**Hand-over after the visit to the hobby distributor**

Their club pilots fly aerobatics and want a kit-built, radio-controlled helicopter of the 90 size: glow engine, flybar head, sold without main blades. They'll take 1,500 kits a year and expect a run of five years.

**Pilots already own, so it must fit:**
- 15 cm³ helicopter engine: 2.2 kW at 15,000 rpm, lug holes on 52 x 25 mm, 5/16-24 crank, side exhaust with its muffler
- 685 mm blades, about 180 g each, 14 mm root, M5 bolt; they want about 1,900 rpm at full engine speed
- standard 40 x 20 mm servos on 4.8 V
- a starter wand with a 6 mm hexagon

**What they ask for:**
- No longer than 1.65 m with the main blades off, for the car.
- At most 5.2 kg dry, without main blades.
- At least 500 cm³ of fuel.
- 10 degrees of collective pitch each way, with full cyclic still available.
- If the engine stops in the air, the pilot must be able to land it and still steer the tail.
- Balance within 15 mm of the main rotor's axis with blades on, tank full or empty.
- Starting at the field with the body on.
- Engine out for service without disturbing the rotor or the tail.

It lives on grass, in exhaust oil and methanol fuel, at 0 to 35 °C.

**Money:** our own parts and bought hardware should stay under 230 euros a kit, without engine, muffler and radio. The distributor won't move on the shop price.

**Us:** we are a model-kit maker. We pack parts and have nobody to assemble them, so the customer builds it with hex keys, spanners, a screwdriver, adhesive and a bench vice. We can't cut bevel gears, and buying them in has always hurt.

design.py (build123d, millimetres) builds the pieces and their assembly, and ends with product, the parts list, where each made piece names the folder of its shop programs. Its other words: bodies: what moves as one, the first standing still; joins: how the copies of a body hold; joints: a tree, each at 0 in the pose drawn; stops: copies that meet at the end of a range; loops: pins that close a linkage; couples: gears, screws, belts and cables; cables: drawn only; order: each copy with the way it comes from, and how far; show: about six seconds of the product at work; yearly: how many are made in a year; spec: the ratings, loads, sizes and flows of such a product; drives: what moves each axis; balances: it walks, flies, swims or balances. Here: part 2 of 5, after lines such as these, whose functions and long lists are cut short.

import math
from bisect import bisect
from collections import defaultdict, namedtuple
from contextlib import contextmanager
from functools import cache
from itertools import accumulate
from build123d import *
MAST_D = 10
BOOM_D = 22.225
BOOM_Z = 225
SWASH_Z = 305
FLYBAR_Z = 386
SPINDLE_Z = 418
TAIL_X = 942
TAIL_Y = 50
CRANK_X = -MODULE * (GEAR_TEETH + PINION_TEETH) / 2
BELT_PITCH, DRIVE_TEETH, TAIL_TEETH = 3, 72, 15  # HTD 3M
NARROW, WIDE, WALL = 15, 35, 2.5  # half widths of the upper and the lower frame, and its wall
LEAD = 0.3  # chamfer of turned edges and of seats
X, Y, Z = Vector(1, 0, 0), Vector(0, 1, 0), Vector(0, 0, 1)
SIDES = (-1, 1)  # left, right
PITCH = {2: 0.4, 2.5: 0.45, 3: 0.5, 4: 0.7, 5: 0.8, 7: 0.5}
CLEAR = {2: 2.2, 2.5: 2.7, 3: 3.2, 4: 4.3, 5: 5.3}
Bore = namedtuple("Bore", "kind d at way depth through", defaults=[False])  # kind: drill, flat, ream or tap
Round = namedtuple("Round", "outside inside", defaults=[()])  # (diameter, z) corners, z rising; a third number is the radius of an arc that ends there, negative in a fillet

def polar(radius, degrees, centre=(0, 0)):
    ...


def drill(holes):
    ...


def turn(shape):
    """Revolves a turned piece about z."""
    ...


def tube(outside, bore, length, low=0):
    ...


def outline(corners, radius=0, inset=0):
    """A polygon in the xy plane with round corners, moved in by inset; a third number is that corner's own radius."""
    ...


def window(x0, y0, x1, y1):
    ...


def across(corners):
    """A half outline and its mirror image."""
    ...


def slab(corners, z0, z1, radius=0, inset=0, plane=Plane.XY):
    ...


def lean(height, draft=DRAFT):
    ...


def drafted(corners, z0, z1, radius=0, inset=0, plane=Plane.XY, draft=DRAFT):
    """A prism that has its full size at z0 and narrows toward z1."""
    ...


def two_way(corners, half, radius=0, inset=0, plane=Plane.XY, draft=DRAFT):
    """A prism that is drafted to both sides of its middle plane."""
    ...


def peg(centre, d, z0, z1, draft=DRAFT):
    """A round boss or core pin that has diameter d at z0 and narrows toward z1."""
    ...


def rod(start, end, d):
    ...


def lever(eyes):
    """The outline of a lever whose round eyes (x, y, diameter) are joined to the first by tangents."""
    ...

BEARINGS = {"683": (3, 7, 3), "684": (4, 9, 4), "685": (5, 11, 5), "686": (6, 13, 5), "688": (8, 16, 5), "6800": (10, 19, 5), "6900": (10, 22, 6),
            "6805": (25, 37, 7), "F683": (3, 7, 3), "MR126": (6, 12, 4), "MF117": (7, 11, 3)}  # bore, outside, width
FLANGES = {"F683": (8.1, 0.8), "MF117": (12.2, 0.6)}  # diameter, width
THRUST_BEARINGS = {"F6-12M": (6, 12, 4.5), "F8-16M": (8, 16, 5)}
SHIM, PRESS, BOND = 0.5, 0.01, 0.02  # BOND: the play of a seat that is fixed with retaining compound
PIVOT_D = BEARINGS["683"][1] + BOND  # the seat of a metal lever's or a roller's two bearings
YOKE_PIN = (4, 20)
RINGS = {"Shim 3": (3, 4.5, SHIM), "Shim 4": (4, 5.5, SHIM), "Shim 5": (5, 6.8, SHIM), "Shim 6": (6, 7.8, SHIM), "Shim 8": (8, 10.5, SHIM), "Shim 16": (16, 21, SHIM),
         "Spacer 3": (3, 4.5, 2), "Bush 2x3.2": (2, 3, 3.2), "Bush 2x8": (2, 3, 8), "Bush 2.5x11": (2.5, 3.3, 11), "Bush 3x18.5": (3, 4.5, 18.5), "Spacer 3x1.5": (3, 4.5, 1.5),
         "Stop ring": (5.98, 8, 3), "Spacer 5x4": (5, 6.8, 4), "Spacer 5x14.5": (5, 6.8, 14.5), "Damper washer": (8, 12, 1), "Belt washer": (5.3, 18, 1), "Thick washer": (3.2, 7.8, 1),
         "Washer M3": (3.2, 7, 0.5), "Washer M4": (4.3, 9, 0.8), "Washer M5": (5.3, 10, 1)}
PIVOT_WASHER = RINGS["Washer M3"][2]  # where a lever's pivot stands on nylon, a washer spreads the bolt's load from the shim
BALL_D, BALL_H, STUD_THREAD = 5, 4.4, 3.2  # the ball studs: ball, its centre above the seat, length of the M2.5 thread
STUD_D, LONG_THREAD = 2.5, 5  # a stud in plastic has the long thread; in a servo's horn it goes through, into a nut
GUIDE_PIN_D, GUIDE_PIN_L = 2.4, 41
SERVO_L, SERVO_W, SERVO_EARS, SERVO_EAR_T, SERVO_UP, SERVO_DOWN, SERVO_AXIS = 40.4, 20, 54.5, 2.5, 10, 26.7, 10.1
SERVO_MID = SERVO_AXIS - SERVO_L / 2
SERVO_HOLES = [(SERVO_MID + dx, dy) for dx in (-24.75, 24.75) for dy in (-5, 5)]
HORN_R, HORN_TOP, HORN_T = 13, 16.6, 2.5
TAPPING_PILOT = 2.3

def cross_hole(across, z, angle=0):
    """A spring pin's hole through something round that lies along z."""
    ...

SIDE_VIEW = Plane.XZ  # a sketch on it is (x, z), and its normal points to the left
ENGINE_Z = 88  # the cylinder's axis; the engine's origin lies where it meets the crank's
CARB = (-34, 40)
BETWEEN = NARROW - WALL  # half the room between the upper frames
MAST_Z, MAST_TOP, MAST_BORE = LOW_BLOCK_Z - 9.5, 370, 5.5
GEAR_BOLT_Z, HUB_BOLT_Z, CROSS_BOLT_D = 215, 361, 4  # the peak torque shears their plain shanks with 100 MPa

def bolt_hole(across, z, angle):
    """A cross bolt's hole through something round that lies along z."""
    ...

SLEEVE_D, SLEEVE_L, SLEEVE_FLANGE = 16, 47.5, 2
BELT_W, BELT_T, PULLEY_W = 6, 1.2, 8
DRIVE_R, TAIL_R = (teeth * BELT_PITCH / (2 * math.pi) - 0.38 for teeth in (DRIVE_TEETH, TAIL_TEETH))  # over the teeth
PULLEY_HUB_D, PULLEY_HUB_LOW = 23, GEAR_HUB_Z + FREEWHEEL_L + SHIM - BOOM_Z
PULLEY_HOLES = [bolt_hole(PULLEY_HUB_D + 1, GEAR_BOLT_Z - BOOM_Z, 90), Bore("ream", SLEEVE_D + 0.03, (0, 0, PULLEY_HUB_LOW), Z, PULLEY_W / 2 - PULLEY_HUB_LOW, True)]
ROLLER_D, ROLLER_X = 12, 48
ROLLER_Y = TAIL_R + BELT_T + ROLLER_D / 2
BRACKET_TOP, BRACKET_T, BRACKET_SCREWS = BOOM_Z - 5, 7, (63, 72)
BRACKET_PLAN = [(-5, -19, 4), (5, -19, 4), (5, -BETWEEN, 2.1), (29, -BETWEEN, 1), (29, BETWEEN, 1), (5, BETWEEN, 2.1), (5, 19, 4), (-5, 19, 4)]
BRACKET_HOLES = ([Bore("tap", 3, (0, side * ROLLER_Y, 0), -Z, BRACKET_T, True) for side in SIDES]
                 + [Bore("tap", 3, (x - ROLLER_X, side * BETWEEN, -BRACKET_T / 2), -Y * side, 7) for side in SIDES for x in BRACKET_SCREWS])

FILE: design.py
def pulley_outline(r, teeth):
    """Round grooves for an HTD 3M belt."""
    step, half, edges = 360 / teeth, math.degrees(1.05 / r), []
    for k in range(teeth):
        a = k * step
        edges += [Edge.make_three_point_arc(polar(r, a - half), polar(r - 1.2, a), polar(r, a + half)),
                  Edge.make_three_point_arc(polar(r, a + half), polar(r, a + step / 2), polar(r, a + step - half))]
    return Face(Wire(edges))


def make_drive_pulley(holes=PULLEY_HOLES):
    low = -PULLEY_W / 2
    with BuildPart() as pulley:
        extrude(pulley_outline(DRIVE_R, DRIVE_TEETH), PULLEY_W / 2, both=True)
        add(peg((0, 0), 2 * DRIVE_R + 4, low - 1.2, low, 0))
        add(peg((0, 0), 2 * DRIVE_R - 7, -low, low + 1.3, 2), mode=Mode.SUBTRACT)
        add([peg((0, 0), PULLEY_HUB_D, low, -low), peg((0, 0), PULLEY_HUB_D, low, PULLEY_HUB_LOW)])
        with PolarLocations(21, 8):
            Hole(5.5)
        add([peg((0, 0), SLEEVE_D - 0.4, end, low - 0.6) for end in (PULLEY_HUB_LOW, -low)], mode=Mode.SUBTRACT)
        drill(holes)
    return pulley.part


def make_roller_bracket(holes=BRACKET_HOLES):
    with BuildPart() as bracket:
        add(slab(BRACKET_PLAN, -BRACKET_T, 0))
        drill(holes)
    return bracket.part


TWIST = (90, TAIL_X - 30)  # where the belt turns its quarter turn


def belt_edge(out):
    """One edge of the belt from the left strand round the drive pulley to the right strand, out from its toothed side."""
    r, roller_r = DRIVE_R + out, ROLLER_D / 2 + BELT_T - out
    lean_in = math.degrees(math.atan2(ROLLER_Y, ROLLER_X) + math.acos((DRIVE_R + BELT_T + ROLLER_D / 2) / math.hypot(ROLLER_X, ROLLER_Y)))
    edges = [Edge.make_three_point_arc(polar(r, -lean_in), (-r, 0), polar(r, lean_in))]
    for side in SIDES:
        on_roller = [polar(roller_r, side * a, (ROLLER_X, side * ROLLER_Y)) for a in (lean_in + 180, lean_in / 2 + 225, 270)]
        edges += [Edge.make_line(polar(r, side * lean_in), on_roller[0]), Edge.make_three_point_arc(*on_roller), Edge.make_line(on_roller[2], (TWIST[0], on_roller[2][1]))]
    return edges


# The boom is slid aft in its clamp to tighten the belt
BELT_TEETH = math.ceil((sum(edge.length for edge in belt_edge(0.38)) + 2 * (TAIL_X - TWIST[0])) / BELT_PITCH + TAIL_TEETH / 2)


def make_belt():
    inner, outer = TAIL_R, TAIL_R + BELT_T
    ends = [Edge.make_line((TWIST[0], side * inner), (TWIST[0], side * outer)) for side in SIDES]
    with BuildPart() as belt:
        extrude(Face(Wire(belt_edge(0) + belt_edge(BELT_T) + ends)), BELT_W / 2, both=True)
        for side in SIDES:
            across = outline(window(side * inner, -BELT_W / 2, side * outer, BELT_W / 2))
            add(Solid.make_loft([Pos(TWIST[0] + (TWIST[1] - TWIST[0]) * k / 8, 0, 0) * Rot(90 * k / 8, 0, 0) * (Plane.YZ * across) for k in range(9)], ruled=True))
        with BuildSketch(SIDE_VIEW):
            for r, mode in ((outer, Mode.ADD), (inner, Mode.SUBTRACT)):
                with Locations((TAIL_X, 0)):
                    Circle(r, mode=mode)
                    Rectangle(TAIL_X - TWIST[1], 2 * r, align=(Align.MAX, Align.CENTER), mode=mode)
        extrude(amount=BELT_W / 2, both=True)
    return belt.part


# ---------------------------------------------------------------- Ball links and rods
LINK_L, LINK_D, EYE_D, EYE_T, ROD_D = 15, 4.6, 8, 3, 2
LINK_HOLES = [Bore("tap", ROD_D, (LINK_L, 0, 0), -X, 9)]
ROD_LENGTHS, ROD_THREAD = (16, 39, 60, 75, 100, 120, 185), 10


def ball_seat():
    """The seat that snaps over a 5 mm ball, about z."""
    with BuildPart() as seat:
        Sphere(BALL_D / 2 + 0.03)
        Cylinder(BALL_D / 2 - 0.2, EYE_T + 2)
    return seat.part


def make_ball_link(holes=LINK_HOLES):
    with BuildPart() as link:
        extrude(lever([(0, 0, EYE_D), (7, 0, 3.4)]), EYE_T / 2, both=True)
        add(rod((6, 0, 0), (LINK_L, 0, 0), LINK_D))
        add(Solid.make_cone(1.4, LINK_D / 2, 2, Plane.YZ.offset(4)))
        add(ball_seat(), mode=Mode.SUBTRACT)
        drill(holes)
    return link.part


def make_wire(d, length):
    """A straight wire or shaft along z."""
    with BuildPart() as wire:
        Cylinder(d / 2, length, align=(Align.CENTER, Align.CENTER, Align.MIN))
    return wire.part


# ---------------------------------------------------------------- Swashplate and washout
INNER_BALL_R, OUTER_BALL_R = 24, 39
SWASH_SEAT, POST_IN, POST_W = -5.5, 29, 8
POST_OUT, OUTER_RING_T = OUTER_BALL_R - BALL_H, 9
ARM_BEVEL, ARM_BEVEL_H = 30, 11  # under its posts the outer ring is bevelled away from the links, which lean inward at full collective
SWASH_FLANGE_D = 2 * (INNER_BALL_R - BALL_H)
SWASH_INNER = Round([(25 - BOND, SWASH_SEAT - 7), (25 - BOND, SWASH_SEAT), (28.5, SWASH_SEAT), (28.5, -3), (SWASH_FLANGE_D, -3), (SWASH_FLANGE_D, 3)],
                    [(19.5, SWASH_SEAT - 7), (17.5, SWASH_SEAT - 3), (17.5, -3), (19 - 4 * PRESS, -3), (19 - 4 * PRESS, 3)])  # its foot flares, to tilt clear of the mast
SWASH_INNER_HOLES = [Bore("tap", STUD_D, polar(SWASH_FLANGE_D / 2, a), polar(-1, a), 4.5) for a in (0, 90, 180, 270)]
SWASH_ARMS = (0, 120, 240)
SWASH_OUTER_HOLES = [Bore("tap", STUD_D, polar(OUTER_BALL_R - BALL_H, a), polar(-1, a), OUTER_BALL_R - BALL_H - POST_IN, True) for a in SWASH_ARMS]
SWASH_OUTER_SEATS = [Bore("flat", 34.5, (0, 0, SWASH_SEAT), -Z, 9, True), Bore("ream", 37 + BOND, (0, 0, SWASH_SEAT), -Z, 7)]
SWASH_BALL_D = 16
WASHOUT_Z, WASHOUT_X, WASHOUT_H, PHASE_PIN_Y = 334, 10, 16, 7.2
WASHOUT_SHORT, WASHOUT_LONG, LEVER_T = 20, 30, 6
WASHOUT_SEATS = [Bore("ream", MAST_D + 0.1, (0, 0, WASHOUT_H / 2), -Z, WASHOUT_H, True)] + [
    Bore("drill", 2.1, (0, side * PHASE_PIN_Y, WASHOUT_H / 2), -Z, WASHOUT_H, True) for side in SIDES]
WASHOUT_HOLES = [Bore("tap", 3, (side * WASHOUT_X, 0, 0), -X * side, 5.5, True) for side in SIDES]
PIVOT_SEAT = Bore("ream", PIVOT_D, (0, 0, LEVER_T), -Z, LEVER_T, True)
WASHOUT_ARM_EYES = [(0, 0, 10.5), (-WASHOUT_SHORT, 0, 5.5), (WASHOUT_LONG, 0, 5.5)]
WASHOUT_ARM_HOLES = [PIVOT_SEAT, Bore("tap", 2, (-WASHOUT_SHORT, 0, LEVER_T), -Z, LEVER_T, True), Bore("tap", STUD_D, (WASHOUT_LONG, 0, LEVER_T), -Z, LEVER_T, True)]
WASHOUT_LINK_L = math.hypot(INNER_BALL_R - WASHOUT_SHORT, WASHOUT_Z - SWASH_Z)
KNUCKLE_D, KNUCKLE = 5.6, (WASHOUT_X + SHIM - 7.9, WASHOUT_X + SHIM - 0.1)  # the link's hinge lies between these x
BUSH_HOLE = {2: 3.1, STUD_D: 3.4}  # a link swings on a bush, which its screw clamps
WASHOUT_LINK_HOLES = [Bore("drill", BUSH_HOLE[2], (KNUCKLE[0], WASHOUT_LINK_L, 0), X, KNUCKLE[1] - KNUCKLE[0], True)]


def make_swash_ball():
    """The inner ring of a spherical plain bearing of size GE10, whose bore slides on the mast."""
    with BuildPart() as ball:
        Sphere(SWASH_BALL_D / 2)
        Box(20, 20, 9, mode=Mode.INTERSECT)
        Hole(MAST_D / 2 + 0.02)
    return ball.part


def make_swash_race():
    with BuildPart() as race:
        turn(tube(19, 12, 6, -3))
        Sphere(SWASH_BALL_D / 2 + 0.03, mode=Mode.SUBTRACT)
    return race.part


def swash_outer_blank():
    """A ring with three arms, and a post on each."""
    with BuildPart() as blank:
        with BuildSketch(Plane.XY.offset(SWASH_SEAT)) as plan:
            Circle(22)
            with PolarLocations(POST_OUT / 2, len(SWASH_ARMS)):
                Rectangle(POST_OUT, POST_W)
            fillet(plan.vertices().filter_by(lambda v: math.hypot(v.X, v.Y) < 23 and abs(v.Y) > 1), 5)
        extrude(amount=-OUTER_RING_T)
        add([Rot(0, 0, a) * slab(window(POST_IN, -POST_W / 2, POST_OUT, POST_W / 2), SWASH_SEAT, 3.5) for a in SWASH_ARMS])
    return blank.part


def make_swash_outer(holes=SWASH_OUTER_SEATS + SWASH_OUTER_HOLES):
    foot = SWASH_SEAT - OUTER_RING_T
    bevel = [(POST_OUT - lean(ARM_BEVEL_H, ARM_BEVEL), foot), (POST_OUT, foot), (POST_OUT, foot + ARM_BEVEL_H)]
    with BuildPart() as ring:
        add(swash_outer_blank())
        add([Rot(0, 0, a) * slab(bevel, -POST_W / 2, POST_W / 2, plane=Plane.XZ) for a in SWASH_ARMS], mode=Mode.SUBTRACT)
        drill(holes)
    return ring.part


def make_washout_base(holes=WASHOUT_SEATS + WASHOUT_HOLES):
    with BuildPart() as base:
        add(slab(window(-WASHOUT_X, -WASHOUT_X, WASHOUT_X, WASHOUT_X), -WASHOUT_H / 2, WASHOUT_H / 2, 6))
        drill(holes)
    return base.part


def make_lever(eyes, thick, holes):
    with BuildPart() as arm:
        extrude(lever(eyes), thick, dir=Z)
        drill(holes)
    return arm.part


def make_washout_link(holes=WASHOUT_LINK_HOLES):
    """A ball's eye at the origin, and a knuckle that lies across the other end."""
    length, left, right = WASHOUT_LINK_L, KNUCKLE[0] + 0.5, KNUCKLE[1] - 0.5
    with BuildPart() as link:
        Cylinder(EYE_D / 2, EYE_T)
        add(slab([(-2.5, 2), (2.5, 2), (2.8, 9, 6), (right, length - 6, 4), (right, length), (left, length), (left, length - 6, 4), (-2.8, 10, 6)], 0.2 - EYE_T / 2, EYE_T / 2 - 0.2))
        add(rod((KNUCKLE[0], length, 0), (KNUCKLE[1], length, 0), KNUCKLE_D))
        add(ball_seat(), mode=Mode.SUBTRACT)
        drill(holes)
    return link.part


# ---------------------------------------------------------------- Rotor head
HUB_Z, HUB_D, HUB_FOOT_D, YOKE_LOW, YOKE_TOP = 350, 22, 19, -15, 14
# The hub's post runs up through the yoke, and the spindle through the post. The button's M5 screw pulls the yoke down on the hub's shoulder with 6 kN,
# so that the joint stays shut up to a flapping moment of 27 N m
YOKE_D, POST_D, POST_FILLET, YOKE_PIN_Z = 21, 16, 1.2, SPINDLE_Z - 10
SEESAW_W, SEESAW_HALF, TEETER = 11.112, 42, 22
HUB_WINDOW = (SEESAW_W + 0.6, 21.1)  # its ends stop the seesaw
HUB_SHOULDER = SPINDLE_Z + YOKE_LOW - HUB_Z
POST_TOP, POST_FIT = SPINDLE_Z + YOKE_TOP - 0.5 - HUB_Z, POST_D - 0.03
HUB = Round([(HUB_FOOT_D, 0), (HUB_FOOT_D, 20), (HUB_D, 23), (HUB_D, 49), (YOKE_D, HUB_SHOULDER), (POST_FIT + 2 * POST_FILLET, HUB_SHOULDER), (POST_FIT, HUB_SHOULDER + POST_FILLET, -POST_FILLET),
             (POST_FIT, POST_TOP)], [(MAST_D + 0.03, 0), (MAST_D + 0.03, MAST_TOP - HUB_Z + 1), (0, MAST_TOP - HUB_Z + 1), (0, POST_TOP)])
HUB_HOLES = ([bolt_hole(HUB_FOOT_D, HUB_BOLT_Z - HUB_Z, 0), cross_hole(POST_D, YOKE_PIN_Z - HUB_Z)._replace(d=YOKE_PIN[0]), cross_hole(POST_D, SPINDLE_Z - HUB_Z, 90)._replace(d=10),
              Bore("tap", 5, (0, 0, POST_TOP), -Z, 9.5, True)] + [Bore("ream", 2 - 2 * PRESS, (0, side * PHASE_PIN_Y, 0), Z, 7) for side in SIDES])
HUB_SEAT = Bore("ream", PIVOT_D, (0, HUB_D / 2 + LEAD, FLYBAR_Z - HUB_Z), -Y, HUB_D + 1, True)
YOKE_HALF, YOKE_WAIST, DAMPER_SEAT, DAMPER_L, SPINDLE_D, FLAP_BORE = 22, 8, 14, 7, 8, 11  # the spindle flaps 5.7 degrees in its dampers
YOKE_FLANK = [(YOKE_D / 2, 2.6, 8), (YOKE_WAIST, 7.2, 5.6), (YOKE_WAIST, 11.5, 5.6), (YOKE_D / 2 + 1, 15.5), (YOKE_D / 2 + 1, YOKE_HALF)]  # seen from above; the pitch arms swing into its waists
YOKE_PLAN = [(side * x, side * way * y, *rest) for side in SIDES for way in SIDES for x, y, *rest in YOKE_FLANK[::way]]
YOKE_SEATS = [Bore("drill", FLAP_BORE, (0, YOKE_HALF, 0), -Y, 2 * YOKE_HALF, True)] + [Bore("ream", DAMPER_SEAT, (0, side * YOKE_HALF, 0), -Y * side, DAMPER_L) for side in SIDES]
YOKE_SOCKET, YOKE_MOUTH = Bore("ream", POST_D, (0, 0, YOKE_LOW), Z, YOKE_TOP - YOKE_LOW + 0.4), POST_FILLET + 0.1
YOKE_HOLES = [cross_hole(YOKE_D, YOKE_PIN_Z - SPINDLE_Z)._replace(d=YOKE_PIN[0])]
DAMPER = tube(DAMPER_SEAT + 0.2, SPINDLE_D - 0.2, DAMPER_L)
BUTTON_SEAT = 7
BUTTON = Round([(20, 0), (20, 3), (46, 3), (46, 4), (11, 12, 36)], [(CLEAR[5], 0), (CLEAR[5], BUTTON_SEAT), (9, BUTTON_SEAT), (9, 12)])
GRIP_Y = YOKE_HALF + 1 + SHIM
GRIP_D, GRIP_FLAT, GRIP_WEB, FORK_ROOT, BLADE_BOLT, GRIP_L = 25, 11.5, 20, 40, 68.5, 78.5
GRIP_END_R, FORK_R, GRIP_SEAT = 13, 5, 22.5  # the cheeks' ends, the fork's root, and the length of the pitch arm's seat
FORK_W, FORK_LEAD, BLADE_BOLT_D = 14.2, (5, 1), 5  # takes a 685 mm blade with a 14 mm root on an M5 bolt; length and depth of the lead-in
GRIP_STACK = GRIP_WEB + 5 + SHIM + 5  # thrust bearing, shim and outer bearing end here
SPINDLE_HALF = GRIP_Y + GRIP_STACK - 0.1
SPINDLE = Round([(SPINDLE_D, -SPINDLE_HALF), (SPINDLE_D, SPINDLE_HALF)])
SPINDLE_HOLES = [Bore("tap", 5, (0, 0, side * SPINDLE_HALF), -Z * side, 13) for side in SIDES]
GRIP = Round([(GRIP_D - 4, 0), (GRIP_D, 4), (GRIP_D, GRIP_L)], [(16, 0), (16, 5), (10, 5), (10, GRIP_WEB), (16, GRIP_WEB), (16, GRIP_L)])
PITCH_ARM_SCREWS, PITCH_ARM_T = (8, 17), 5
GRIP_HOLES = ([Bore("drill", BLADE_BOLT_D + 0.1, (0, GRIP_FLAT, BLADE_BOLT), -Y, 2 * GRIP_FLAT, True)]
              + [Bore("tap", 3, (GRIP_FLAT, 0, z), -X, 7.5, True) for z in PITCH_ARM_SCREWS])
SEESAW_BALL_Y, MIXER_Y, MIXER_OUT = SEESAW_W / 2 + BALL_H, -7.5, 12.5
MIXER_X = GRIP_FLAT + PITCH_ARM_T + SHIM
MIXER_BALL_X = MIXER_X + LEVER_T + BALL_H
PITCH_ARM_STATIONS = [-GRIP_Y - z - MIXER_Y for z in PITCH_ARM_SCREWS]
PITCH_ARM_EYES = [(PITCH_ARM_STATIONS[-1], 0, 9.5), (0, 0, 7.5)]
PITCH_ARM_HOLES = [Bore("tap", 3, (0, 0, PITCH_ARM_T), -Z, PITCH_ARM_T, True)] + [Bore("drill", 3.1, (x, 0, PITCH_ARM_T), -Z, PITCH_ARM_T, True) for x in PITCH_ARM_STATIONS]
MIXER_EYES = [(0, 0, 10.5), (SEESAW_BALL_Y - MIXER_Y, 0, 5.5), (-MIXER_OUT, 0, 5.5)]
MIXER_HOLES = [PIVOT_SEAT] + [Bore("tap", STUD_D, (x, 0, LEVER_T), -Z, LEVER_T, True) for x, _, _ in MIXER_EYES[1:]]
SEESAW_SEATS = [Bore("drill", 4.8, (SEESAW_HALF, 0, 0), -X, 2 * SEESAW_HALF, True)] + [Bore("ream", 9 + BOND, (side * SEESAW_HALF, 0, 0), -X * side, 4) for side in SIDES]
SEESAW_HOLES = [Bore("tap", d, (side * x, side * SEESAW_W / 2, 0), -Y * side, 4, True) for side in SIDES for d, x in ((3, 0), (STUD_D, MIXER_BALL_X))]
FLYBAR_D, FLYBAR_HALF, FLYBAR_THREAD = 4, 228, 28
FLAT_L, FLAT_R = 6, 1.6  # the flats that clock the flybar's arms
CAGE_X, CAGE_L, CAGE_Y, CAGE_T = SEESAW_HALF + SHIM, 13, 31, 7.5
CAGE_PLAN = [(CAGE_X, -7, 1), (CAGE_X + CAGE_L, -7, 1), (CAGE_X + CAGE_L, 6, 3), (CAGE_X + 8, 14, 6), (CAGE_X + 8, CAGE_Y + 4.5, 8), (-4, CAGE_Y + 4.5, 1.5), (-4, CAGE_Y, 1.5),
             (CAGE_X + 3, CAGE_Y, 4), (CAGE_X + 3, 10, 4), (CAGE_X, 6, 2)]
CAGE_HOLES = [Bore("drill", FLYBAR_D + 0.1, (CAGE_X, 0, 0), X, CAGE_L, True), Bore("tap", 3, (CAGE_X + CAGE_L / 2, -7, 0), Y, 6, True), Bore("tap", STUD_D, (0, CAGE_Y, 0), Y, 4.5, True)]
CONE = Round([(11, 0), (11, 9), (6.5, 27)], [(FLYBAR_D + 0.1, 0), (FLYBAR_D + 0.1, 27)])
CONE_HOLES = [Bore("tap", 3, (0, 5.5, 4.5), -Y, 4.5, True)]
PADDLE_X, PADDLE_L, PADDLE_CHORD, PADDLE_T, PADDLE_NOSE = FLYBAR_HALF - FLYBAR_THREAD, 120, 56, 8, 16
PADDLE_POCKETS = [window(3, 3.7, 33, 22), window(3, -12, 33, -3.7), window(35, -12, 59, 22), window(61, -12, 85, 22), [(87, -12), (109, -12), (116.5, -4), (116.5, 22), (87, 22)]]
PADDLE_LID, PADDLE_SKIN = [(1.6, -13.2), (109.6, -13.2, 3), (118, -4.6, 3), (118, 23.5), (1.6, 23.5)], 1  # a cover is glued flush over the pockets
PADDLE_HOLES = [Bore("tap", FLYBAR_D, (0, 0, 0), X, FLYBAR_THREAD + 1)]


def make_centre_hub(holes=HUB_HOLES):
    half_w, half_h = (size / 2 for size in HUB_WINDOW)
    with BuildPart() as hub:
        turn(HUB)
        add(slab(window(-half_w, -half_h, half_w, half_h), -HUB_D, HUB_D, 1.6, plane=Plane.YZ.shift_origin((0, 0, FLYBAR_Z - HUB_Z))), mode=Mode.SUBTRACT)
        drill([HUB_SEAT, *holes])
    return hub.part


def make_yoke(holes=YOKE_SEATS + [YOKE_SOCKET] + YOKE_HOLES):
    with BuildPart() as yoke:
        add([slab(window(-YOKE_D, -YOKE_D / 2, YOKE_D, YOKE_D / 2), YOKE_LOW, YOKE_TOP), rod((0, -YOKE_HALF, 0), (0, YOKE_HALF, 0), YOKE_D)])
        add(slab(YOKE_PLAN, YOKE_LOW, YOKE_TOP), mode=Mode.INTERSECT)
        drill(holes)
        if holes:
            add(peg((0, 0), POST_D + 2 * YOKE_MOUTH, YOKE_LOW, YOKE_LOW + 2, 45), mode=Mode.SUBTRACT)
    return yoke.part


def make_grip(holes=GRIP_HOLES):
    """Along z from its inner face; the blade lies in the xz plane, the pitch arm on +x."""
    r, end, (long, deep) = GRIP_D / 2, GRIP_L - GRIP_END_R, FORK_LEAD
    with BuildPart() as grip:
        turn(GRIP)
        with BuildSketch(SIDE_VIEW):
            with Locations((0, end)):
                Circle(GRIP_END_R)
                Rectangle(2 * GRIP_END_R, GRIP_L, align=(Align.CENTER, Align.MAX))
        extrude(amount=GRIP_FLAT, both=True, mode=Mode.INTERSECT)
        fork = [(FORK_W / 2, FORK_ROOT, FORK_R), (FORK_W / 2, GRIP_L - long), (FORK_W / 2 + 2 * deep, GRIP_L + long)]
        add(slab(across(fork), -r - 1, r + 1, plane=Plane.YZ), mode=Mode.SUBTRACT)
        add(slab(window(GRIP_FLAT, -r, r + 1, r), -1, GRIP_SEAT), mode=Mode.SUBTRACT)
        drill(holes)
    return grip.part


def make_seesaw(holes=SEESAW_SEATS + SEESAW_HOLES):
    with BuildPart() as seesaw:
        Box(2 * SEESAW_HALF, SEESAW_W, SEESAW_W)
        drill(holes)
    return seesaw.part


def flybar_flats():
    """The side and the ends of each flat, along the bar."""
    return [(-side, *(FLYBAR_HALF + side * (CAGE_X + CAGE_L / 2) + way * FLAT_L / 2 for way in SIDES)) for side in SIDES]


def make_flybar():
    with BuildPart() as bar:
        add(make_wire(FLYBAR_D, 2 * FLYBAR_HALF))
        add([slab(window(side * FLAT_R, -FLYBAR_D, side * FLYBAR_D, FLYBAR_D), start, end) for side, start, end in flybar_flats()], mode=Mode.SUBTRACT)
    return bar.part


def make_flybar_arm(holes=CAGE_HOLES):
    with BuildPart() as arm:
        add(slab(CAGE_PLAN, -CAGE_T / 2, CAGE_T / 2))
        drill(holes)
    return arm.part


def aerofoil(x, nose, tail, thick):
    """A symmetric section across x, from its leading edge at y = nose to its trailing edge at y = tail."""
    chord = tail - nose
    skins = []
    for side in SIDES:
        points = [Vector(x, nose, 0), Vector(x, nose + chord / 4, side * thick / 2), Vector(x, tail, side * 0.45)]
        skins += [Edge.make_bezier(points[0], points[0] + Z * side * thick * 0.36, points[1] - Y * chord * 0.14, points[1]),
                  Edge.make_bezier(points[1], points[1] + Y * chord * 0.3, points[2])]
    return Face(Wire([*skins, Edge.make_line(skins[1] @ 1, skins[3] @ 1)]))


def paddle_pockets():
    return [drafted(corners, -PADDLE_T, 0.8, 2, draft=2) for corners in PADDLE_POCKETS]


def paddle_section(lift=0, beyond=1):
    return Pos(0, 0, lift) * Solid.extrude(aerofoil(-beyond, -PADDLE_NOSE, PADDLE_CHORD - PADDLE_NOSE, PADDLE_T), X * (PADDLE_L + 2 * beyond))


def paddle_rebate():
    with BuildPart() as rebate:
        add(slab(PADDLE_LID, -PADDLE_T, 0, 2))
        add(paddle_section(PADDLE_SKIN), mode=Mode.SUBTRACT)
    return rebate.part


def make_paddle(holes=PADDLE_HOLES):
    """Its leading edge is on -y."""
    tail = PADDLE_CHORD - PADDLE_NOSE
    with BuildPart() as paddle:
        add(paddle_section())
        add(slab([(0, -PADDLE_NOSE - 1), (PADDLE_L, -PADDLE_NOSE - 1, 14), (PADDLE_L, tail + 1), (0, tail + 1)], -PADDLE_T, PADDLE_T), mode=Mode.INTERSECT)
        add([*paddle_pockets(), paddle_rebate()], mode=Mode.SUBTRACT)
        drill(holes)
    return paddle.part


def make_paddle_cover():
    """The lower skin, which closes the aerofoil."""
    with BuildPart() as cover:
        add(paddle_section())
        add(slab(PADDLE_LID, -PADDLE_T, 0, 2, 0.1), mode=Mode.INTERSECT)
        add(paddle_section(PADDLE_SKIN - BOND), mode=Mode.SUBTRACT)
    return cover.part


# ---------------------------------------------------------------- Levers from the servos to the swashplate
CRANK_Z, CRANK_ARM, ROD_SLOPE = 250, 23, 20
CRANK_T = LEVER_T - 2 * FLANGES["F683"][1]  # a moulded lever lies between the flanges of its two bearings
CRANK_SEAT = Bore("ream", BEARINGS["F683"][1] - PRESS, (0, 0, CRANK_T / 2), -Z, CRANK_T, True)
INNER_RODS = NARROW + HORN_TOP + BALL_H  # y of the push-pull rods
SERVO_PAD = 8
OUTER_RODS = INNER_RODS + SERVO_PAD
THROTTLE_ARM_Y = INNER_RODS - BALL_H  # it passes between the frames
CRANK_Y = INNER_RODS - BALL_H - LONG_THREAD / 2
BELLCRANK_AT = (polar(OUTER_BALL_R, 120)[0] - CRANK_ARM, CRANK_Z)
ELEVATOR_AT = (OUTER_BALL_R - CRANK_ARM, CRANK_Z)
CARB_AT = (CRANK_X + CARB[0], ENGINE_Z + CARB[1])
Servo = namedtuple("Servo", "side pad pivot span slope")  # it stands span ahead of the pivot that it works, on a line that falls by slope
SERVOS = {"left": Servo(-1, 0, BELLCRANK_AT, 135, ROD_SLOPE), "right": Servo(1, 0, BELLCRANK_AT, 75, ROD_SLOPE),
          "elevator": Servo(1, SERVO_PAD, ELEVATOR_AT, 200, 21), "throttle": Servo(1, SERVO_PAD, CARB_AT, 90, -16)}
# A swash servo's swing is collective and cyclic together; the transmitter mixes them, and keeps the swashplate within 9 mm and 12 degrees
SWASH_SWING, THROTTLE_SWING, TAIL_SWING = [-52, 48], [-40, 40], [-36, 24]
BELLCRANK_BALLS = [(CRANK_ARM, 0), polar(HORN_R, ROD_SLOPE + 90), polar(HORN_R, ROD_SLOPE - 90)]
BELLCRANK_HOLES = [CRANK_SEAT] + [Bore("tap", STUD_D, (*at, LONG_THREAD / 2), -Z, LONG_THREAD, True) for at in BELLCRANK_BALLS]
CROSS_SHAFT_D, CROSS_LEVER_T, ARM_PIN_SLOPE = 5, 5, 65
CROSS_SHAFT_L = NARROW + OUTER_RODS - BALL_H
CROSS_LEVER_SEAT = Bore("ream", CROSS_SHAFT_D + 0.03, (0, 0, CROSS_LEVER_T), -Z, CROSS_LEVER_T, True)
ELEVATOR_ARM_EYES = [(0, 0, 10), (CRANK_ARM, 0, 6)]  # slim, to swing up past the upper mast block
ELEVATOR_LEVER_EYES = [(0, 0, 12), (0, HORN_R, 6), (0, -HORN_R, 6)]
ELEVATOR_ARM_HOLES, ELEVATOR_LEVER_HOLES = (
    [CROSS_LEVER_SEAT, *(Bore("tap", STUD_D, (x, y, CROSS_LEVER_T), -Z, CROSS_LEVER_T, True) for x, y, _ in eyes[1:]), cross_hole(14, CROSS_LEVER_T / 2, a)]
    for eyes, a in ((ELEVATOR_ARM_EYES, ARM_PIN_SLOPE), (ELEVATOR_LEVER_EYES, 0)))
ELEVATOR_ARM_Y = NARROW - 5 - SHIM  # its outer face
CROSS_SHAFT_HOLES = [cross_hole(CROSS_SHAFT_D, end - CROSS_LEVER_T / 2, -slope) for end, slope in ((NARROW + ELEVATOR_ARM_Y, ARM_PIN_SLOPE), (CROSS_SHAFT_L, SERVOS["elevator"].slope))]
ELEVATOR_KNUCKLE = (-6.4, ELEVATOR_ARM_Y - CROSS_LEVER_T - 0.1)
KNUCKLE_HOLES = [Bore("drill", BUSH_HOLE[STUD_D], (0, 0, ELEVATOR_KNUCKLE[0]), Z, ELEVATOR_KNUCKLE[1] - ELEVATOR_KNUCKLE[0], True), *LINK_HOLES]
GUIDE_X, GUIDE_TOP, GUIDE_BOLTS = 73, 338, [(63, 240), (63, 248)]  # the flybar, fully tilted, comes down to 350 over it
GUIDE_LOW, GUIDE_HALF = SWASH_Z - 32, GUIDE_PIN_D / 2 + 0.3  # the slot's lower end, and half its width
# At full negative pitch and full tilt the pin's top rises to 331; the slot runs on to 334 and is closed above, so that the pin can't leave it
GUIDE_SLOT = across([(GUIDE_HALF, GUIDE_LOW), (GUIDE_HALF, GUIDE_TOP - 4)])


def servo_axis(servo):
    return polar(-servo.span, servo.slope, servo.pivot)


def moulded_lever(eyes, studs):
    """A web with its pivot cored small, and a boss for each ball stud."""
    with BuildPart() as blank:
        extrude(lever([(0, 0, 11.2), *eyes, *((x, y, 6) for x, y in studs)]), CRANK_T / 2, both=True)
        add([peg(at, 5.4, -LONG_THREAD / 2, LONG_THREAD / 2, 0) for at in studs])
        Hole(CRANK_SEAT.d / 2 - 0.3)
    return blank.part


def make_bellcrank(holes=BELLCRANK_HOLES):
    with BuildPart() as crank:
        add(moulded_lever([], BELLCRANK_BALLS))
        drill(holes)
    return crank.part


def guide_slot(reach=0):
    return Pos(GUIDE_X, 0, 0) * slab([(-y, z) for y, z in GUIDE_SLOT], -2 - reach, 2, 1, plane=Plane(origin=(0, 0, 0), x_dir=Z, z_dir=-X))


def make_swash_guide():
    """Drawn in side view: y is up."""
    (x, low), (_, high) = GUIDE_BOLTS
    with BuildPart() as guide:
        add(two_way([(GUIDE_X - 2, high), (GUIDE_X + 2, high), (GUIDE_X + 2, GUIDE_TOP, 1.5), (GUIDE_X - 2, GUIDE_TOP, 1.5)], 4.8))
        add(two_way([(x - 1, low - 3), (GUIDE_X + 2, low - 3), (GUIDE_X + 2, GUIDE_LOW - 2), (GUIDE_X - 1, GUIDE_LOW - 2), (x - 1, high + 3)], 1.5))
        add(two_way([(x, high - 1.2), (GUIDE_X + 2, high - 1.2), (GUIDE_X + 2, high + 1.2), (x, high + 1.2)], BETWEEN - 1))
        for at in GUIDE_BOLTS:
            add([peg(at, 7, 0, side * BETWEEN) for side in SIDES])
        add([peg(at, 3.4, side * BETWEEN, 0) for at in GUIDE_BOLTS for side in SIDES], mode=Mode.SUBTRACT)
        add(guide_slot(2), mode=Mode.SUBTRACT)
    return guide.part


def make_elevator_knuckle(holes=KNUCKLE_HOLES):
    """The hinged foot of the swashplate's rear rod; the hinge is the z axis."""
    with BuildPart() as knuckle:
        add(rod((0, 0, ELEVATOR_KNUCKLE[0]), (0, 0, ELEVATOR_KNUCKLE[1]), KNUCKLE_D))
        add(rod((0, 0, 0), (LINK_L, 0, 0), LINK_D))
        drill(holes)
    return knuckle.part


# ---------------------------------------------------------------- Boom, braces, guides and fins
BOOM_FRONT, BOOM_END, BOOM_WALL = 86, TAIL_X - 26, 0.8
BOOM_NOTCH, NOTCH_R, BOOM_PEG_D, BOOM_PEG_X = (14, 5), 2, 4, TAIL_X - 43  # a key in the right frame and a peg in each half of the tail case keep the tail square
BOOM_HOLES = [cross_hole(BOOM_D, BOOM_PEG_X - BOOM_FRONT)._replace(d=BOOM_PEG_D)]
CLAMP_GAP = 0.3  # the frames and the tail case's halves stop this short of the middle, so that their bolts squeeze the boom
PUSHROD_D, PUSHROD_Z = 4, 199
GUIDES_X = (342, 519, 802)
BRACE_CLAMP_X, BRACE_CLAMP_L, BRACE_LUG_Y, FIN_SEAT = 651, 14, 8, 15.5
BRACE_D, BRACE_WALL, BRACE_EYE_T, BRACE_SOCKET, BRACE_END_L = 7.938, 0.7, 4, 10, 24
BRACE_FOOT, BRACE_HEAD = Vector(66, 42, 150), Vector(BRACE_CLAMP_X, BRACE_LUG_Y + BRACE_EYE_T / 2, 209)
BRACE_SPAN = (BRACE_HEAD - BRACE_FOOT).length
BRACE_L = BRACE_SPAN - 2 * BRACE_SOCKET
BRACE_SKEW = math.degrees(math.asin((BRACE_FOOT.Y - BRACE_HEAD.Y) / BRACE_SPAN))
BRACE_EYE_AXIS = Z.rotate(Axis.Y, BRACE_SKEW)
BRACE_END_HOLES = [Bore("drill", CLEAR[3], BRACE_EYE_AXIS * 3, -BRACE_EYE_AXIS, 6, True)]
FIN_SCREWS_Y = (-9.5, 9.5)
BRACE_CLAMP_HOLES = ([Bore("drill", CLEAR[3], (BRACE_LUG_Y + 1, BRACE_HEAD.Z - BOOM_Z, 0), -X, 2 * BRACE_LUG_Y + 2, True)]
                     + [Bore("drill", TAPPING_PILOT, (y, FIN_SEAT, 0), -Y, 7.5) for y in FIN_SCREWS_Y])
RING_WALL, SERVO_CLAMPS_X, SERVO_CLAMP_L = 2.4, (170, 237), 7
TAIL_SERVO_AT, PLATE_Y, PLATE_T, PLATE_SCREW_Z = (194, PUSHROD_Z - HORN_R), HORN_TOP + BALL_H, 4, 207
SERVO_PLATE = [(165, 211), (243, 211), (242, 202), (233, 172, 5), (175, 172, 5), (165, 200)]
CLAMP_EARS, CLAMP_BOLT_UP = 9, 16.5
SERVO_CLAMP_HOLES = [Bore("drill", CLEAR[3], (-CLAMP_EARS / 2 - 0.5, CLAMP_BOLT_UP, 0), X, CLAMP_EARS + 1, True),
                     Bore("drill", TAPPING_PILOT, (PLATE_Y + 0.5, PLATE_SCREW_Z - BOOM_Z, 0), -X, 8)]
FIN_T = 2.5
FIN = [(839, 226, 2), (881, 259, 60), (922, 292, 40), (942, 300, 20), (983, 303, 0.6), (947, 266, 60), (931, 238, 25), (936, 205, 60), (959, 138, 150), (999, 68, 0.6),
       (964, 71, 20), (944, 83, 30), (891, 166, 150)]
FIN_WINDOWS = [[(903, 255), (948, 291), (954, 287), (926, 246), (911, 246)], [(884, 199), (925, 201), (933, 177), (912, 167)],
               [(916, 160), (937, 169), (956, 124), (938, 122)], [(945, 113), (961, 114), (978, 81), (964, 84)]]
# The horizontal fin's right half seen from above, from the brace clamp
STABILISER = [(-120, 0), (30, 72, 10), (90, 74, 0.8), (68, 30, 40), (80, 0)]
STABILISER_WINDOWS = [[(-78, 9), (-22, 36), (-8, 33), (-52, 9)], [(-2, 44), (34, 63), (70, 65), (62, 50)], [(-30, 13), (8, 35), (58, 41), (55, 28), (59, 15)]]
STABILISER_T, STABILISER_FLAT, DROOP = 2, 13, 13


def make_tube(d, wall, length):
    with BuildPart() as piece:
        with BuildSketch():
            Circle(d / 2)
            Circle(d / 2 - wall, mode=Mode.SUBTRACT)
        extrude(amount=length)
    return piece.part


def make_boom():
    """Its notch is open to the front, so that it can slide to tighten the belt."""
    long, wide = BOOM_NOTCH
    with BuildPart() as boom:
        add(make_tube(BOOM_D, BOOM_WALL, BOOM_END - BOOM_FRONT))
        add(slab(window(-wide / 2, -wide, wide / 2, long), 0, BOOM_D, NOTCH_R, plane=Plane.YZ), mode=Mode.SUBTRACT)
        drill(BOOM_HOLES)
    return boom.part


def boom_ring(half):
    """A ring round the boom, which runs along z."""
    return [peg((0, 0), BOOM_D + 2 * RING_WALL, 0, side * half) for side in SIDES]


def boom_lead_in(half):
    """The chamfers that lead a ring onto the boom."""
    return [peg((0, 0), BOOM_D + 1.2, side * half, side * (half - 1), 45) for side in SIDES]


def make_rod_guide():
    drop = PUSHROD_Z - BOOM_Z
    with BuildPart() as guide:
        with BuildSketch():
            Circle(BOOM_D / 2 + 2)
            with Locations((0, drop)):
                RectangleRounded(9.5, 11, 4)
            Rectangle(4, -drop, align=(Align.CENTER, Align.MAX))
            with Locations((0, drop - 0.6)):
                RectangleRounded(6, 7, 2.8, mode=Mode.SUBTRACT)
            Circle(BOOM_D / 2 + 0.03, mode=Mode.SUBTRACT)
        extrude(amount=3, both=True)
        add(boom_lead_in(3), mode=Mode.SUBTRACT)
    return guide.part


def make_servo_clamp(holes=SERVO_CLAMP_HOLES):
    foot, half = PLATE_SCREW_Z - BOOM_Z, SERVO_CLAMP_L / 2
    with BuildPart() as clamp:
        add(boom_ring(half))
        add(two_way(window(-CLAMP_EARS / 2, 10, CLAMP_EARS / 2, CLAMP_BOLT_UP + 3.2), half, 1))
        add(two_way([(7, -9), (11.5, -5), (17, foot + 3), (PLATE_Y, foot + 3), (PLATE_Y, foot - 3), (12.5, foot - 3)], half, 0.8))
        Cylinder(BOOM_D / 2, 2 * half, mode=Mode.SUBTRACT)
        add(boom_lead_in(half), mode=Mode.SUBTRACT)
        add(slab(window(-0.8, 5, 0.8, 22), -half, half), mode=Mode.SUBTRACT)
        drill(holes)
    return clamp.part


def make_servo_plate():
    """Drawn in side view; the servo's ears lie on z = 0."""
    x, y = TAIL_SERVO_AT[0] - SERVO_MID, TAIL_SERVO_AT[1]
    ears = [(TAIL_SERVO_AT[0] - dx, y + dy) for dx, dy in SERVO_HOLES]
    with BuildPart() as plate:
        add(two_way(SERVO_PLATE, PLATE_T / 2, 1.5, plane=Plane.XY.offset(-PLATE_T / 2)))
        add([peg(at, 6, -PLATE_T, SERVO_EAR_T - 9.7) for at in ears])
        with Locations((x, y)):
            Box(SERVO_L + 0.5, SERVO_W + 0.5, 3 * PLATE_T, mode=Mode.SUBTRACT)
        with Locations(*ears):
            Hole(TAPPING_PILOT / 2)
        with Locations(*[(at, PLATE_SCREW_Z) for at in SERVO_CLAMPS_X]):
            Hole(CLEAR[3] / 2)
    return plate.part

def make_brace_clamp(holes=BRACE_CLAMP_HOLES):
    half = BRACE_CLAMP_L / 2
    with BuildPart() as clamp:
        add(boom_ring(half))
        add(two_way([(-12.5, 3), (-STABILISER_FLAT, FIN_SEAT), (STABILISER_FLAT, FIN_SEAT), (12.5, 3)], half, 1))
        add(two_way(window(-BRACE_LUG_Y, -21, BRACE_LUG_Y, -9), half, 1.5))
        Cylinder(BOOM_D / 2, 2 * half, mode=Mode.SUBTRACT)
        add(boom_lead_in(half), mode=Mode.SUBTRACT)
        add([drafted(window(-3.5, -23, 3.5, -5), side * half, 0) for side in SIDES], mode=Mode.SUBTRACT)
        add([peg((y, FIN_SEAT - 3.8), 3.4, side * half, side * 3) for y in FIN_SCREWS_Y for side in SIDES], mode=Mode.SUBTRACT)
        drill(holes)
    return clamp.part


def make_brace_end(holes=BRACE_END_HOLES):
    """The brace runs along x; the eye is skewed so that its bolt lies straight across the helicopter."""
    with BuildPart() as end:
        add(slab([(-4.2, -4.2, 4.1), (BRACE_SOCKET, -4.2), (BRACE_SOCKET, 4.2), (-4.2, 4.2, 4.1)], -3, 3))
        add(slab(window(-10, -10, 20, 10), -BRACE_EYE_T / 2, BRACE_EYE_T / 2, plane=Plane((0, 0, 0), z_dir=BRACE_EYE_AXIS, x_dir=X.rotate(Axis.Y, BRACE_SKEW))), mode=Mode.INTERSECT)
        add(rod((BRACE_SOCKET - 2, 0, 0), (BRACE_END_L, 0, 0), BRACE_D + 2.6))
        add(rod((BRACE_SOCKET, 0, 0), (BRACE_END_L, 0, 0), BRACE_D + 0.06), mode=Mode.SUBTRACT)
        drill(holes)
    return end.part


def make_vertical_fin():
    with BuildPart() as fin:
        add(slab(FIN, -FIN_T / 2, FIN_T / 2))
        add([slab(corners, -FIN_T, FIN_T, 1.5) for corners in FIN_WINDOWS], mode=Mode.SUBTRACT)
        with Locations(*[(TAIL_X + x, BOOM_Z + y) for x, y in CASE_BOLTS[:2]]):
            Hole(CLEAR[3] / 2)
    return fin.part


def under_stabiliser(lift=0):
    """All that lies under the fin's drooping underside, raised by lift."""
    fall = 150 * math.tan(math.radians(DROOP))
    ridge = [(-STABILISER_FLAT - 150, lift - fall), (-STABILISER_FLAT, lift), (STABILISER_FLAT, lift), (STABILISER_FLAT + 150, lift - fall)]
    return slab([*ridge, (ridge[-1][0], -100), (ridge[0][0], -100)], -200, 200, plane=Plane.YZ)


def make_horizontal_fin():
    flip = lambda corners: [(x, -y, *rest) for x, y, *rest in corners]
    with BuildPart() as fin:
        add(slab([(*STABILISER[0], 4), *STABILISER[1:], *flip(STABILISER[-2:0:-1])], -30, 10))
        add(under_stabiliser(STABILISER_T), mode=Mode.INTERSECT)
        add(under_stabiliser(), mode=Mode.SUBTRACT)
        add([slab(corners, -30, 10, 1.5) for half in STABILISER_WINDOWS for corners in (half, flip(half))], mode=Mode.SUBTRACT)
        with Locations(*[(0, y) for y in FIN_SCREWS_Y]):
            Hole(CLEAR[3] / 2)
    return fin.part


# ---------------------------------------------------------------- Tail unit
CASE_BOLTS = [(BOOM_PEG_X - TAIL_X, 14.5), (BOOM_PEG_X - TAIL_X, -14.5), (15, 0)]
CASE = [(-31, -13.5), (8, -13.5, 8), (19, -3), (19, 3), (8, 13.5, 8), (-31, 13.5)]
CASE_ROOM = [(-28, -10.4, 1), (11, -10.4, 8), (11, 10.4, 8), (-28, 10.4, 1)]
CASE_FRONT, CASE_SLEEVE_D = -62, 28
CASE_SEAT = 9  # the bearings' inner faces
TAIL_SHAFT_D, TAIL_SHAFT_START, TAIL_SHAFT_L = 5, -14, 70
TAIL_SHAFT = Round([(TAIL_SHAFT_D, 0), (TAIL_SHAFT_D, TAIL_SHAFT_L)])
TAIL_PULLEY_HOLES = [cross_hole(2 * TAIL_R, 0)]
TAIL_POSE = 8
TAIL_SHAFT_HOLES = [cross_hole(TAIL_SHAFT_D, y - TAIL_SHAFT_START, angle) for y, angle in ((0, 0), (TAIL_Y, 90 + TAIL_POSE))]
SLIDER_Y, SLIDER_D, SLIDER_L = 21.5, 7, 16.5
SLIDER = Round([(8.3, 0), (8.3, 1), (SLIDER_D, 1), (SLIDER_D, SLIDER_L)], [(TAIL_SHAFT_D + 0.1, 0), (TAIL_SHAFT_D + 0.1, SLIDER_L)])
RING_Y = SLIDER_Y + 1 + 3
TAIL_LEVER_Z = PUSHROD_Z + BALL_H + LONG_THREAD / 2
TAIL_LEVER_ARM = 20
RING_DROP = BOOM_Z - TAIL_LEVER_Z - BALL_H
RING_HOLES = [Bore("tap", STUD_D, (0, -RING_DROP, 0), Y, LONG_THREAD + 0.8)]
TAIL_LEVER_HOLES = [CRANK_SEAT, Bore("tap", STUD_D, (0, -RING_Y, LONG_THREAD / 2), -Z, LONG_THREAD, True)]
LUG_LOW = TAIL_LEVER_Z + LEVER_T / 2 + SHIM + PIVOT_WASHER - BOOM_Z
LUG_H = 4.4
CASE_HOLES = [Bore("drill", CLEAR[3], (-TAIL_LEVER_ARM, LUG_LOW - 1, RING_Y), Y, LUG_H + 2, True)]
PLATE_DROP, TAIL_BALL_R, TAIL_BALL_C = 18.5, 5, 12  # the links' length, and where their balls stand along and ahead of the blade's axis
YOKE_PLATE_HALF = TAIL_BALL_R - EYE_T / 2 - 0.1
PITCH_PLATE_T, PITCH_PLATE_NECK = 4.4, TAIL_Y - PLATE_DROP - RING_Y - 3  # screwed onto the slider, it clamps the two bearings
SLIDER_THREAD = SLIDER_L - 6.4  # it runs out under the outer bearing
PITCH_PLATE_HOLES = [Bore("tap", SLIDER_D, (0, 0, PITCH_PLATE_T / 2), -Z, PITCH_PLATE_T / 2 + PITCH_PLATE_NECK, True),
                     *(Bore("tap", 2, (side * YOKE_PLATE_HALF, side * TAIL_BALL_C, 0), -X * side, 2 * YOKE_PLATE_HALF, True) for side in SIDES)]
# From the hub outward a grip holds a ball bearing, its own web, a thrust bearing, a shim and a second ball bearing
TAIL_ROOT, TAIL_WEB, TAIL_FORK, TAIL_BOLT, TAIL_GRIP_END, TAIL_GRIP_D, TAIL_RIB = 7, 14.5, 30, 42, 50, 17.5, 9.8
TAIL_JOURNAL_D, TAIL_SEAT_D, TAIL_BEARING_W = BEARINGS["MR126"]
TAIL_STACK = TAIL_WEB + THRUST_BEARINGS["F6-12M"][2] + SHIM + TAIL_BEARING_W
TAIL_HUB_D, TAIL_JOURNAL = 11, TAIL_STACK + 0.2  # the screw's washer seats on the journal, and leaves the stack 0.2 of float
TAIL_HUB_ARM = [(TAIL_HUB_D, 6.4), (7.8, 6.4), (7.8, TAIL_ROOT), (TAIL_JOURNAL_D, TAIL_ROOT), (TAIL_JOURNAL_D, TAIL_JOURNAL)]
TAIL_HUB = Round([(d, -z) for d, z in TAIL_HUB_ARM[::-1]] + TAIL_HUB_ARM)
TAIL_HUB_HOLES = [Bore("ream", TAIL_SHAFT_D + 0.03, (0, TAIL_HUB_D / 2 + LEAD, 0), -Y, TAIL_HUB_D + 1, True),
                  cross_hole(TAIL_HUB_D, 0),
                  *(Bore("tap", 3, (0, 0, side * TAIL_JOURNAL), -Z * side, 8.5) for side in SIDES)]
TAIL_LUG = TAIL_BALL_R + BALL_H
TAIL_BUSH_HOLE = RINGS["Bush 3x18.5"][1] + 0.1  # the bush carries blade and bolt, 750 N at full speed, across the bore into the ribbed cheeks: 27 MPa
TAIL_GRIP_HOLES = [Bore("drill", TAIL_BUSH_HOLE, (0, TAIL_RIB, TAIL_BOLT), -Y, 2 * TAIL_RIB, True), Bore("tap", STUD_D, (TAIL_BALL_C, 0, TAIL_LUG), Z, LONG_THREAD, True)]
TAIL_GRIP_SEAT = Bore("flat", TAIL_SEAT_D, (0, 0, TAIL_STACK), -Z, TAIL_STACK - TAIL_WEB)
TAIL_BOLT_SEAT = TAIL_RIB - lean(TAIL_BOLT - TAIL_LUG)
PUSHROD_L = TAIL_X - TAIL_LEVER_ARM - TAIL_SERVO_AT[0] - 2 * (LINK_L + 1)
PUSHROD_WALL = (PUSHROD_D - ROD_D + PITCH[ROD_D]) / 2
PUSHROD_HOLES = [Bore("tap", ROD_D, (0, 0, z), way, 9) for z, way in ((0, Z), (PUSHROD_L, -Z))]
TAIL_BLADE_L, TAIL_CHORD, TAIL_BLADE_T, TAIL_EYE_R, TAIL_TAPER = 93, 27, 4.4, 8.5, (3.4, 2.2)


def make_pushrod():
    with BuildPart() as pushrod:
        add(make_tube(PUSHROD_D, PUSHROD_WALL, PUSHROD_L))
        drill(PUSHROD_HOLES)
    return pushrod.part


def boom_slots(x0, x1, z):
    """Two long pockets that core out a boom clamp."""
    return [drafted(window(x0, z + side * 8.5 - 2, x1, z + side * 8.5 + 2), NARROW + 1, 10.8, 1, draft=2) for side in SIDES]


def tail_case_room():
    with BuildPart() as room:
        add(drafted(CASE_ROOM, 0, BETWEEN))
        add(peg((0, 0), 15, BETWEEN, CASE_SEAT), mode=Mode.SUBTRACT)
        add([peg((0, 0), 11, 0, CASE_SEAT + 5, 0), rod((CASE_FRONT - 5, 0, 0), (BOOM_END - TAIL_X, 0, 0), BOOM_D)])
        add(slab(window(CASE_FRONT - 5, -25, BOOM_END - TAIL_X, 25), 0, CLAMP_GAP))
    return room.part


def make_tail_case(side, holes=CASE_HOLES):
    """Drawn in side view about the tail shaft; the right half carries the pitch lever."""
    with BuildPart() as case:
        add(rod((CASE_FRONT, 0, 0), (CASE[0][0] + 2, 0, 0), CASE_SLEEVE_D))
        add(drafted(window(CASE_FRONT, -NARROW, 0, NARROW), 0, NARROW), mode=Mode.INTERSECT)
        add([drafted(CASE, 0, NARROW, 3), *(peg(at, 7.6, 0, NARROW) for at in CASE_BOLTS[:2])])
        if side > 0:
            x, slant = -TAIL_LEVER_ARM, lean(RING_Y)
            add(drafted(window(x - 4.7, LUG_LOW - slant, x + 4.7, LUG_LOW + LUG_H + slant), 0, RING_Y + 4.5, 1))
        add(tail_case_room(), mode=Mode.SUBTRACT)
        add(peg((BOOM_PEG_X - TAIL_X, 0), BOOM_PEG_D - 0.1, BOOM_D / 2 + 1, BOOM_D / 2 - 1.5, 0))
        add([peg(at, 3.5, NARROW, 0) for at in CASE_BOLTS], mode=Mode.SUBTRACT)
        Hole(4.5)
        if side > 0:
            drill(holes)
            mirror(about=Plane.XY, mode=Mode.REPLACE)
    return case.part


def make_tail_pulley(holes=TAIL_PULLEY_HOLES):
    with BuildPart() as pulley:
        extrude(pulley_outline(TAIL_R, TAIL_TEETH), PULLEY_W / 2, both=True)
        add(peg((0, 0), 18, -PULLEY_W / 2 - 1, -PULLEY_W / 2, 0))
        Hole(TAIL_SHAFT_D / 2 + 0.025)
        drill(holes)
    return pulley.part


def make_slide_ring(holes=RING_HOLES):
    with BuildPart() as ring:
        with BuildSketch():
            Circle(7.8)
            Polygon((-5, -5), (-2.6, -RING_DROP), (2.6, -RING_DROP), (5, -5), align=None)
            Circle(5.5, mode=Mode.SUBTRACT)
        extrude(amount=3, both=True)
        rim, thick = FLANGES["MF117"]
        add([peg((0, 0), rim + 0.3, side * 3, side * (3 - thick), 0) for side in SIDES], mode=Mode.SUBTRACT)
        drill(holes)
    return ring.part


def make_pitch_plate(holes=PITCH_PLATE_HOLES):
    with BuildPart() as plate:
        with BuildSketch():
            Circle(6)
            RectangleRounded(2 * YOKE_PLATE_HALF, 2 * TAIL_BALL_C + 5, 0.8)
        extrude(amount=PITCH_PLATE_T / 2, both=True)
        add(peg((0, 0), 8.9, 0, -PITCH_PLATE_NECK, 0))
        Hole(SLIDER_D / 2 - 0.45)
        drill(holes)
    return plate.part


def make_tail_link():
    with BuildPart() as link:
        extrude(lever([(0, 0, EYE_D), (PLATE_DROP, 0, 5.2)]), EYE_T / 2, both=True)
        add(ball_seat(), mode=Mode.SUBTRACT)
        with Locations((PLATE_DROP, 0)):
            Hole(BUSH_HOLE[2] / 2)
    return link.part


def make_tail_lever(holes=TAIL_LEVER_HOLES):
    with BuildPart() as crank:
        add(moulded_lever([(TAIL_LEVER_ARM, 0, 8.6)], [(0, -RING_Y)]))
        with Locations((TAIL_LEVER_ARM, 0)):
            Hole(BALL_D / 2 + 0.06)
        drill(holes)
    return crank.part


def make_tail_grip(holes=[TAIL_GRIP_SEAT] + TAIL_GRIP_HOLES):
    """Along z from the tail shaft; its lug points along x, to the leading edge.
    Ribs, bolt and nut lie across the chord, and so balance most of the blade's centrifugal twist."""
    gap = TAIL_BLADE_T / 2 + lean(TAIL_GRIP_END - TAIL_BOLT + TAIL_EYE_R)
    with BuildPart() as grip:
        add([peg((0, 0), TAIL_GRIP_D, TAIL_LUG, TAIL_ROOT, 0), peg((0, 0), TAIL_GRIP_D, TAIL_LUG, TAIL_GRIP_END)])
        add(drafted(window(-4.2, -TAIL_RIB, 4.2, TAIL_RIB), TAIL_LUG, TAIL_GRIP_END, 0.7))
        add(drafted([(4, -4.5), (TAIL_BALL_C + 3, -2.7, 2.4), (TAIL_BALL_C + 3, 2.7, 2.4), (4, 4.5)], TAIL_LUG, TAIL_LUG + 4.4))
        add(peg((TAIL_BALL_C, 0), 5, TAIL_LUG + 4, TAIL_LUG + LONG_THREAD))
        add([peg((0, 0), TAIL_SEAT_D, TAIL_ROOT, TAIL_ROOT + TAIL_BEARING_W, 0), peg((0, 0), 9.6, TAIL_ROOT, TAIL_WEB, 0), peg((0, 0), TAIL_SEAT_D - 0.3, TAIL_STACK, TAIL_WEB),
             peg((0, 0), TAIL_SEAT_D + 2 * lean(TAIL_GRIP_END - TAIL_STACK), TAIL_GRIP_END, TAIL_STACK)], mode=Mode.SUBTRACT)
        add(drafted(window(-10, -gap, 10, gap), TAIL_GRIP_END, TAIL_FORK), mode=Mode.SUBTRACT)
        drill(holes)
    return grip.part
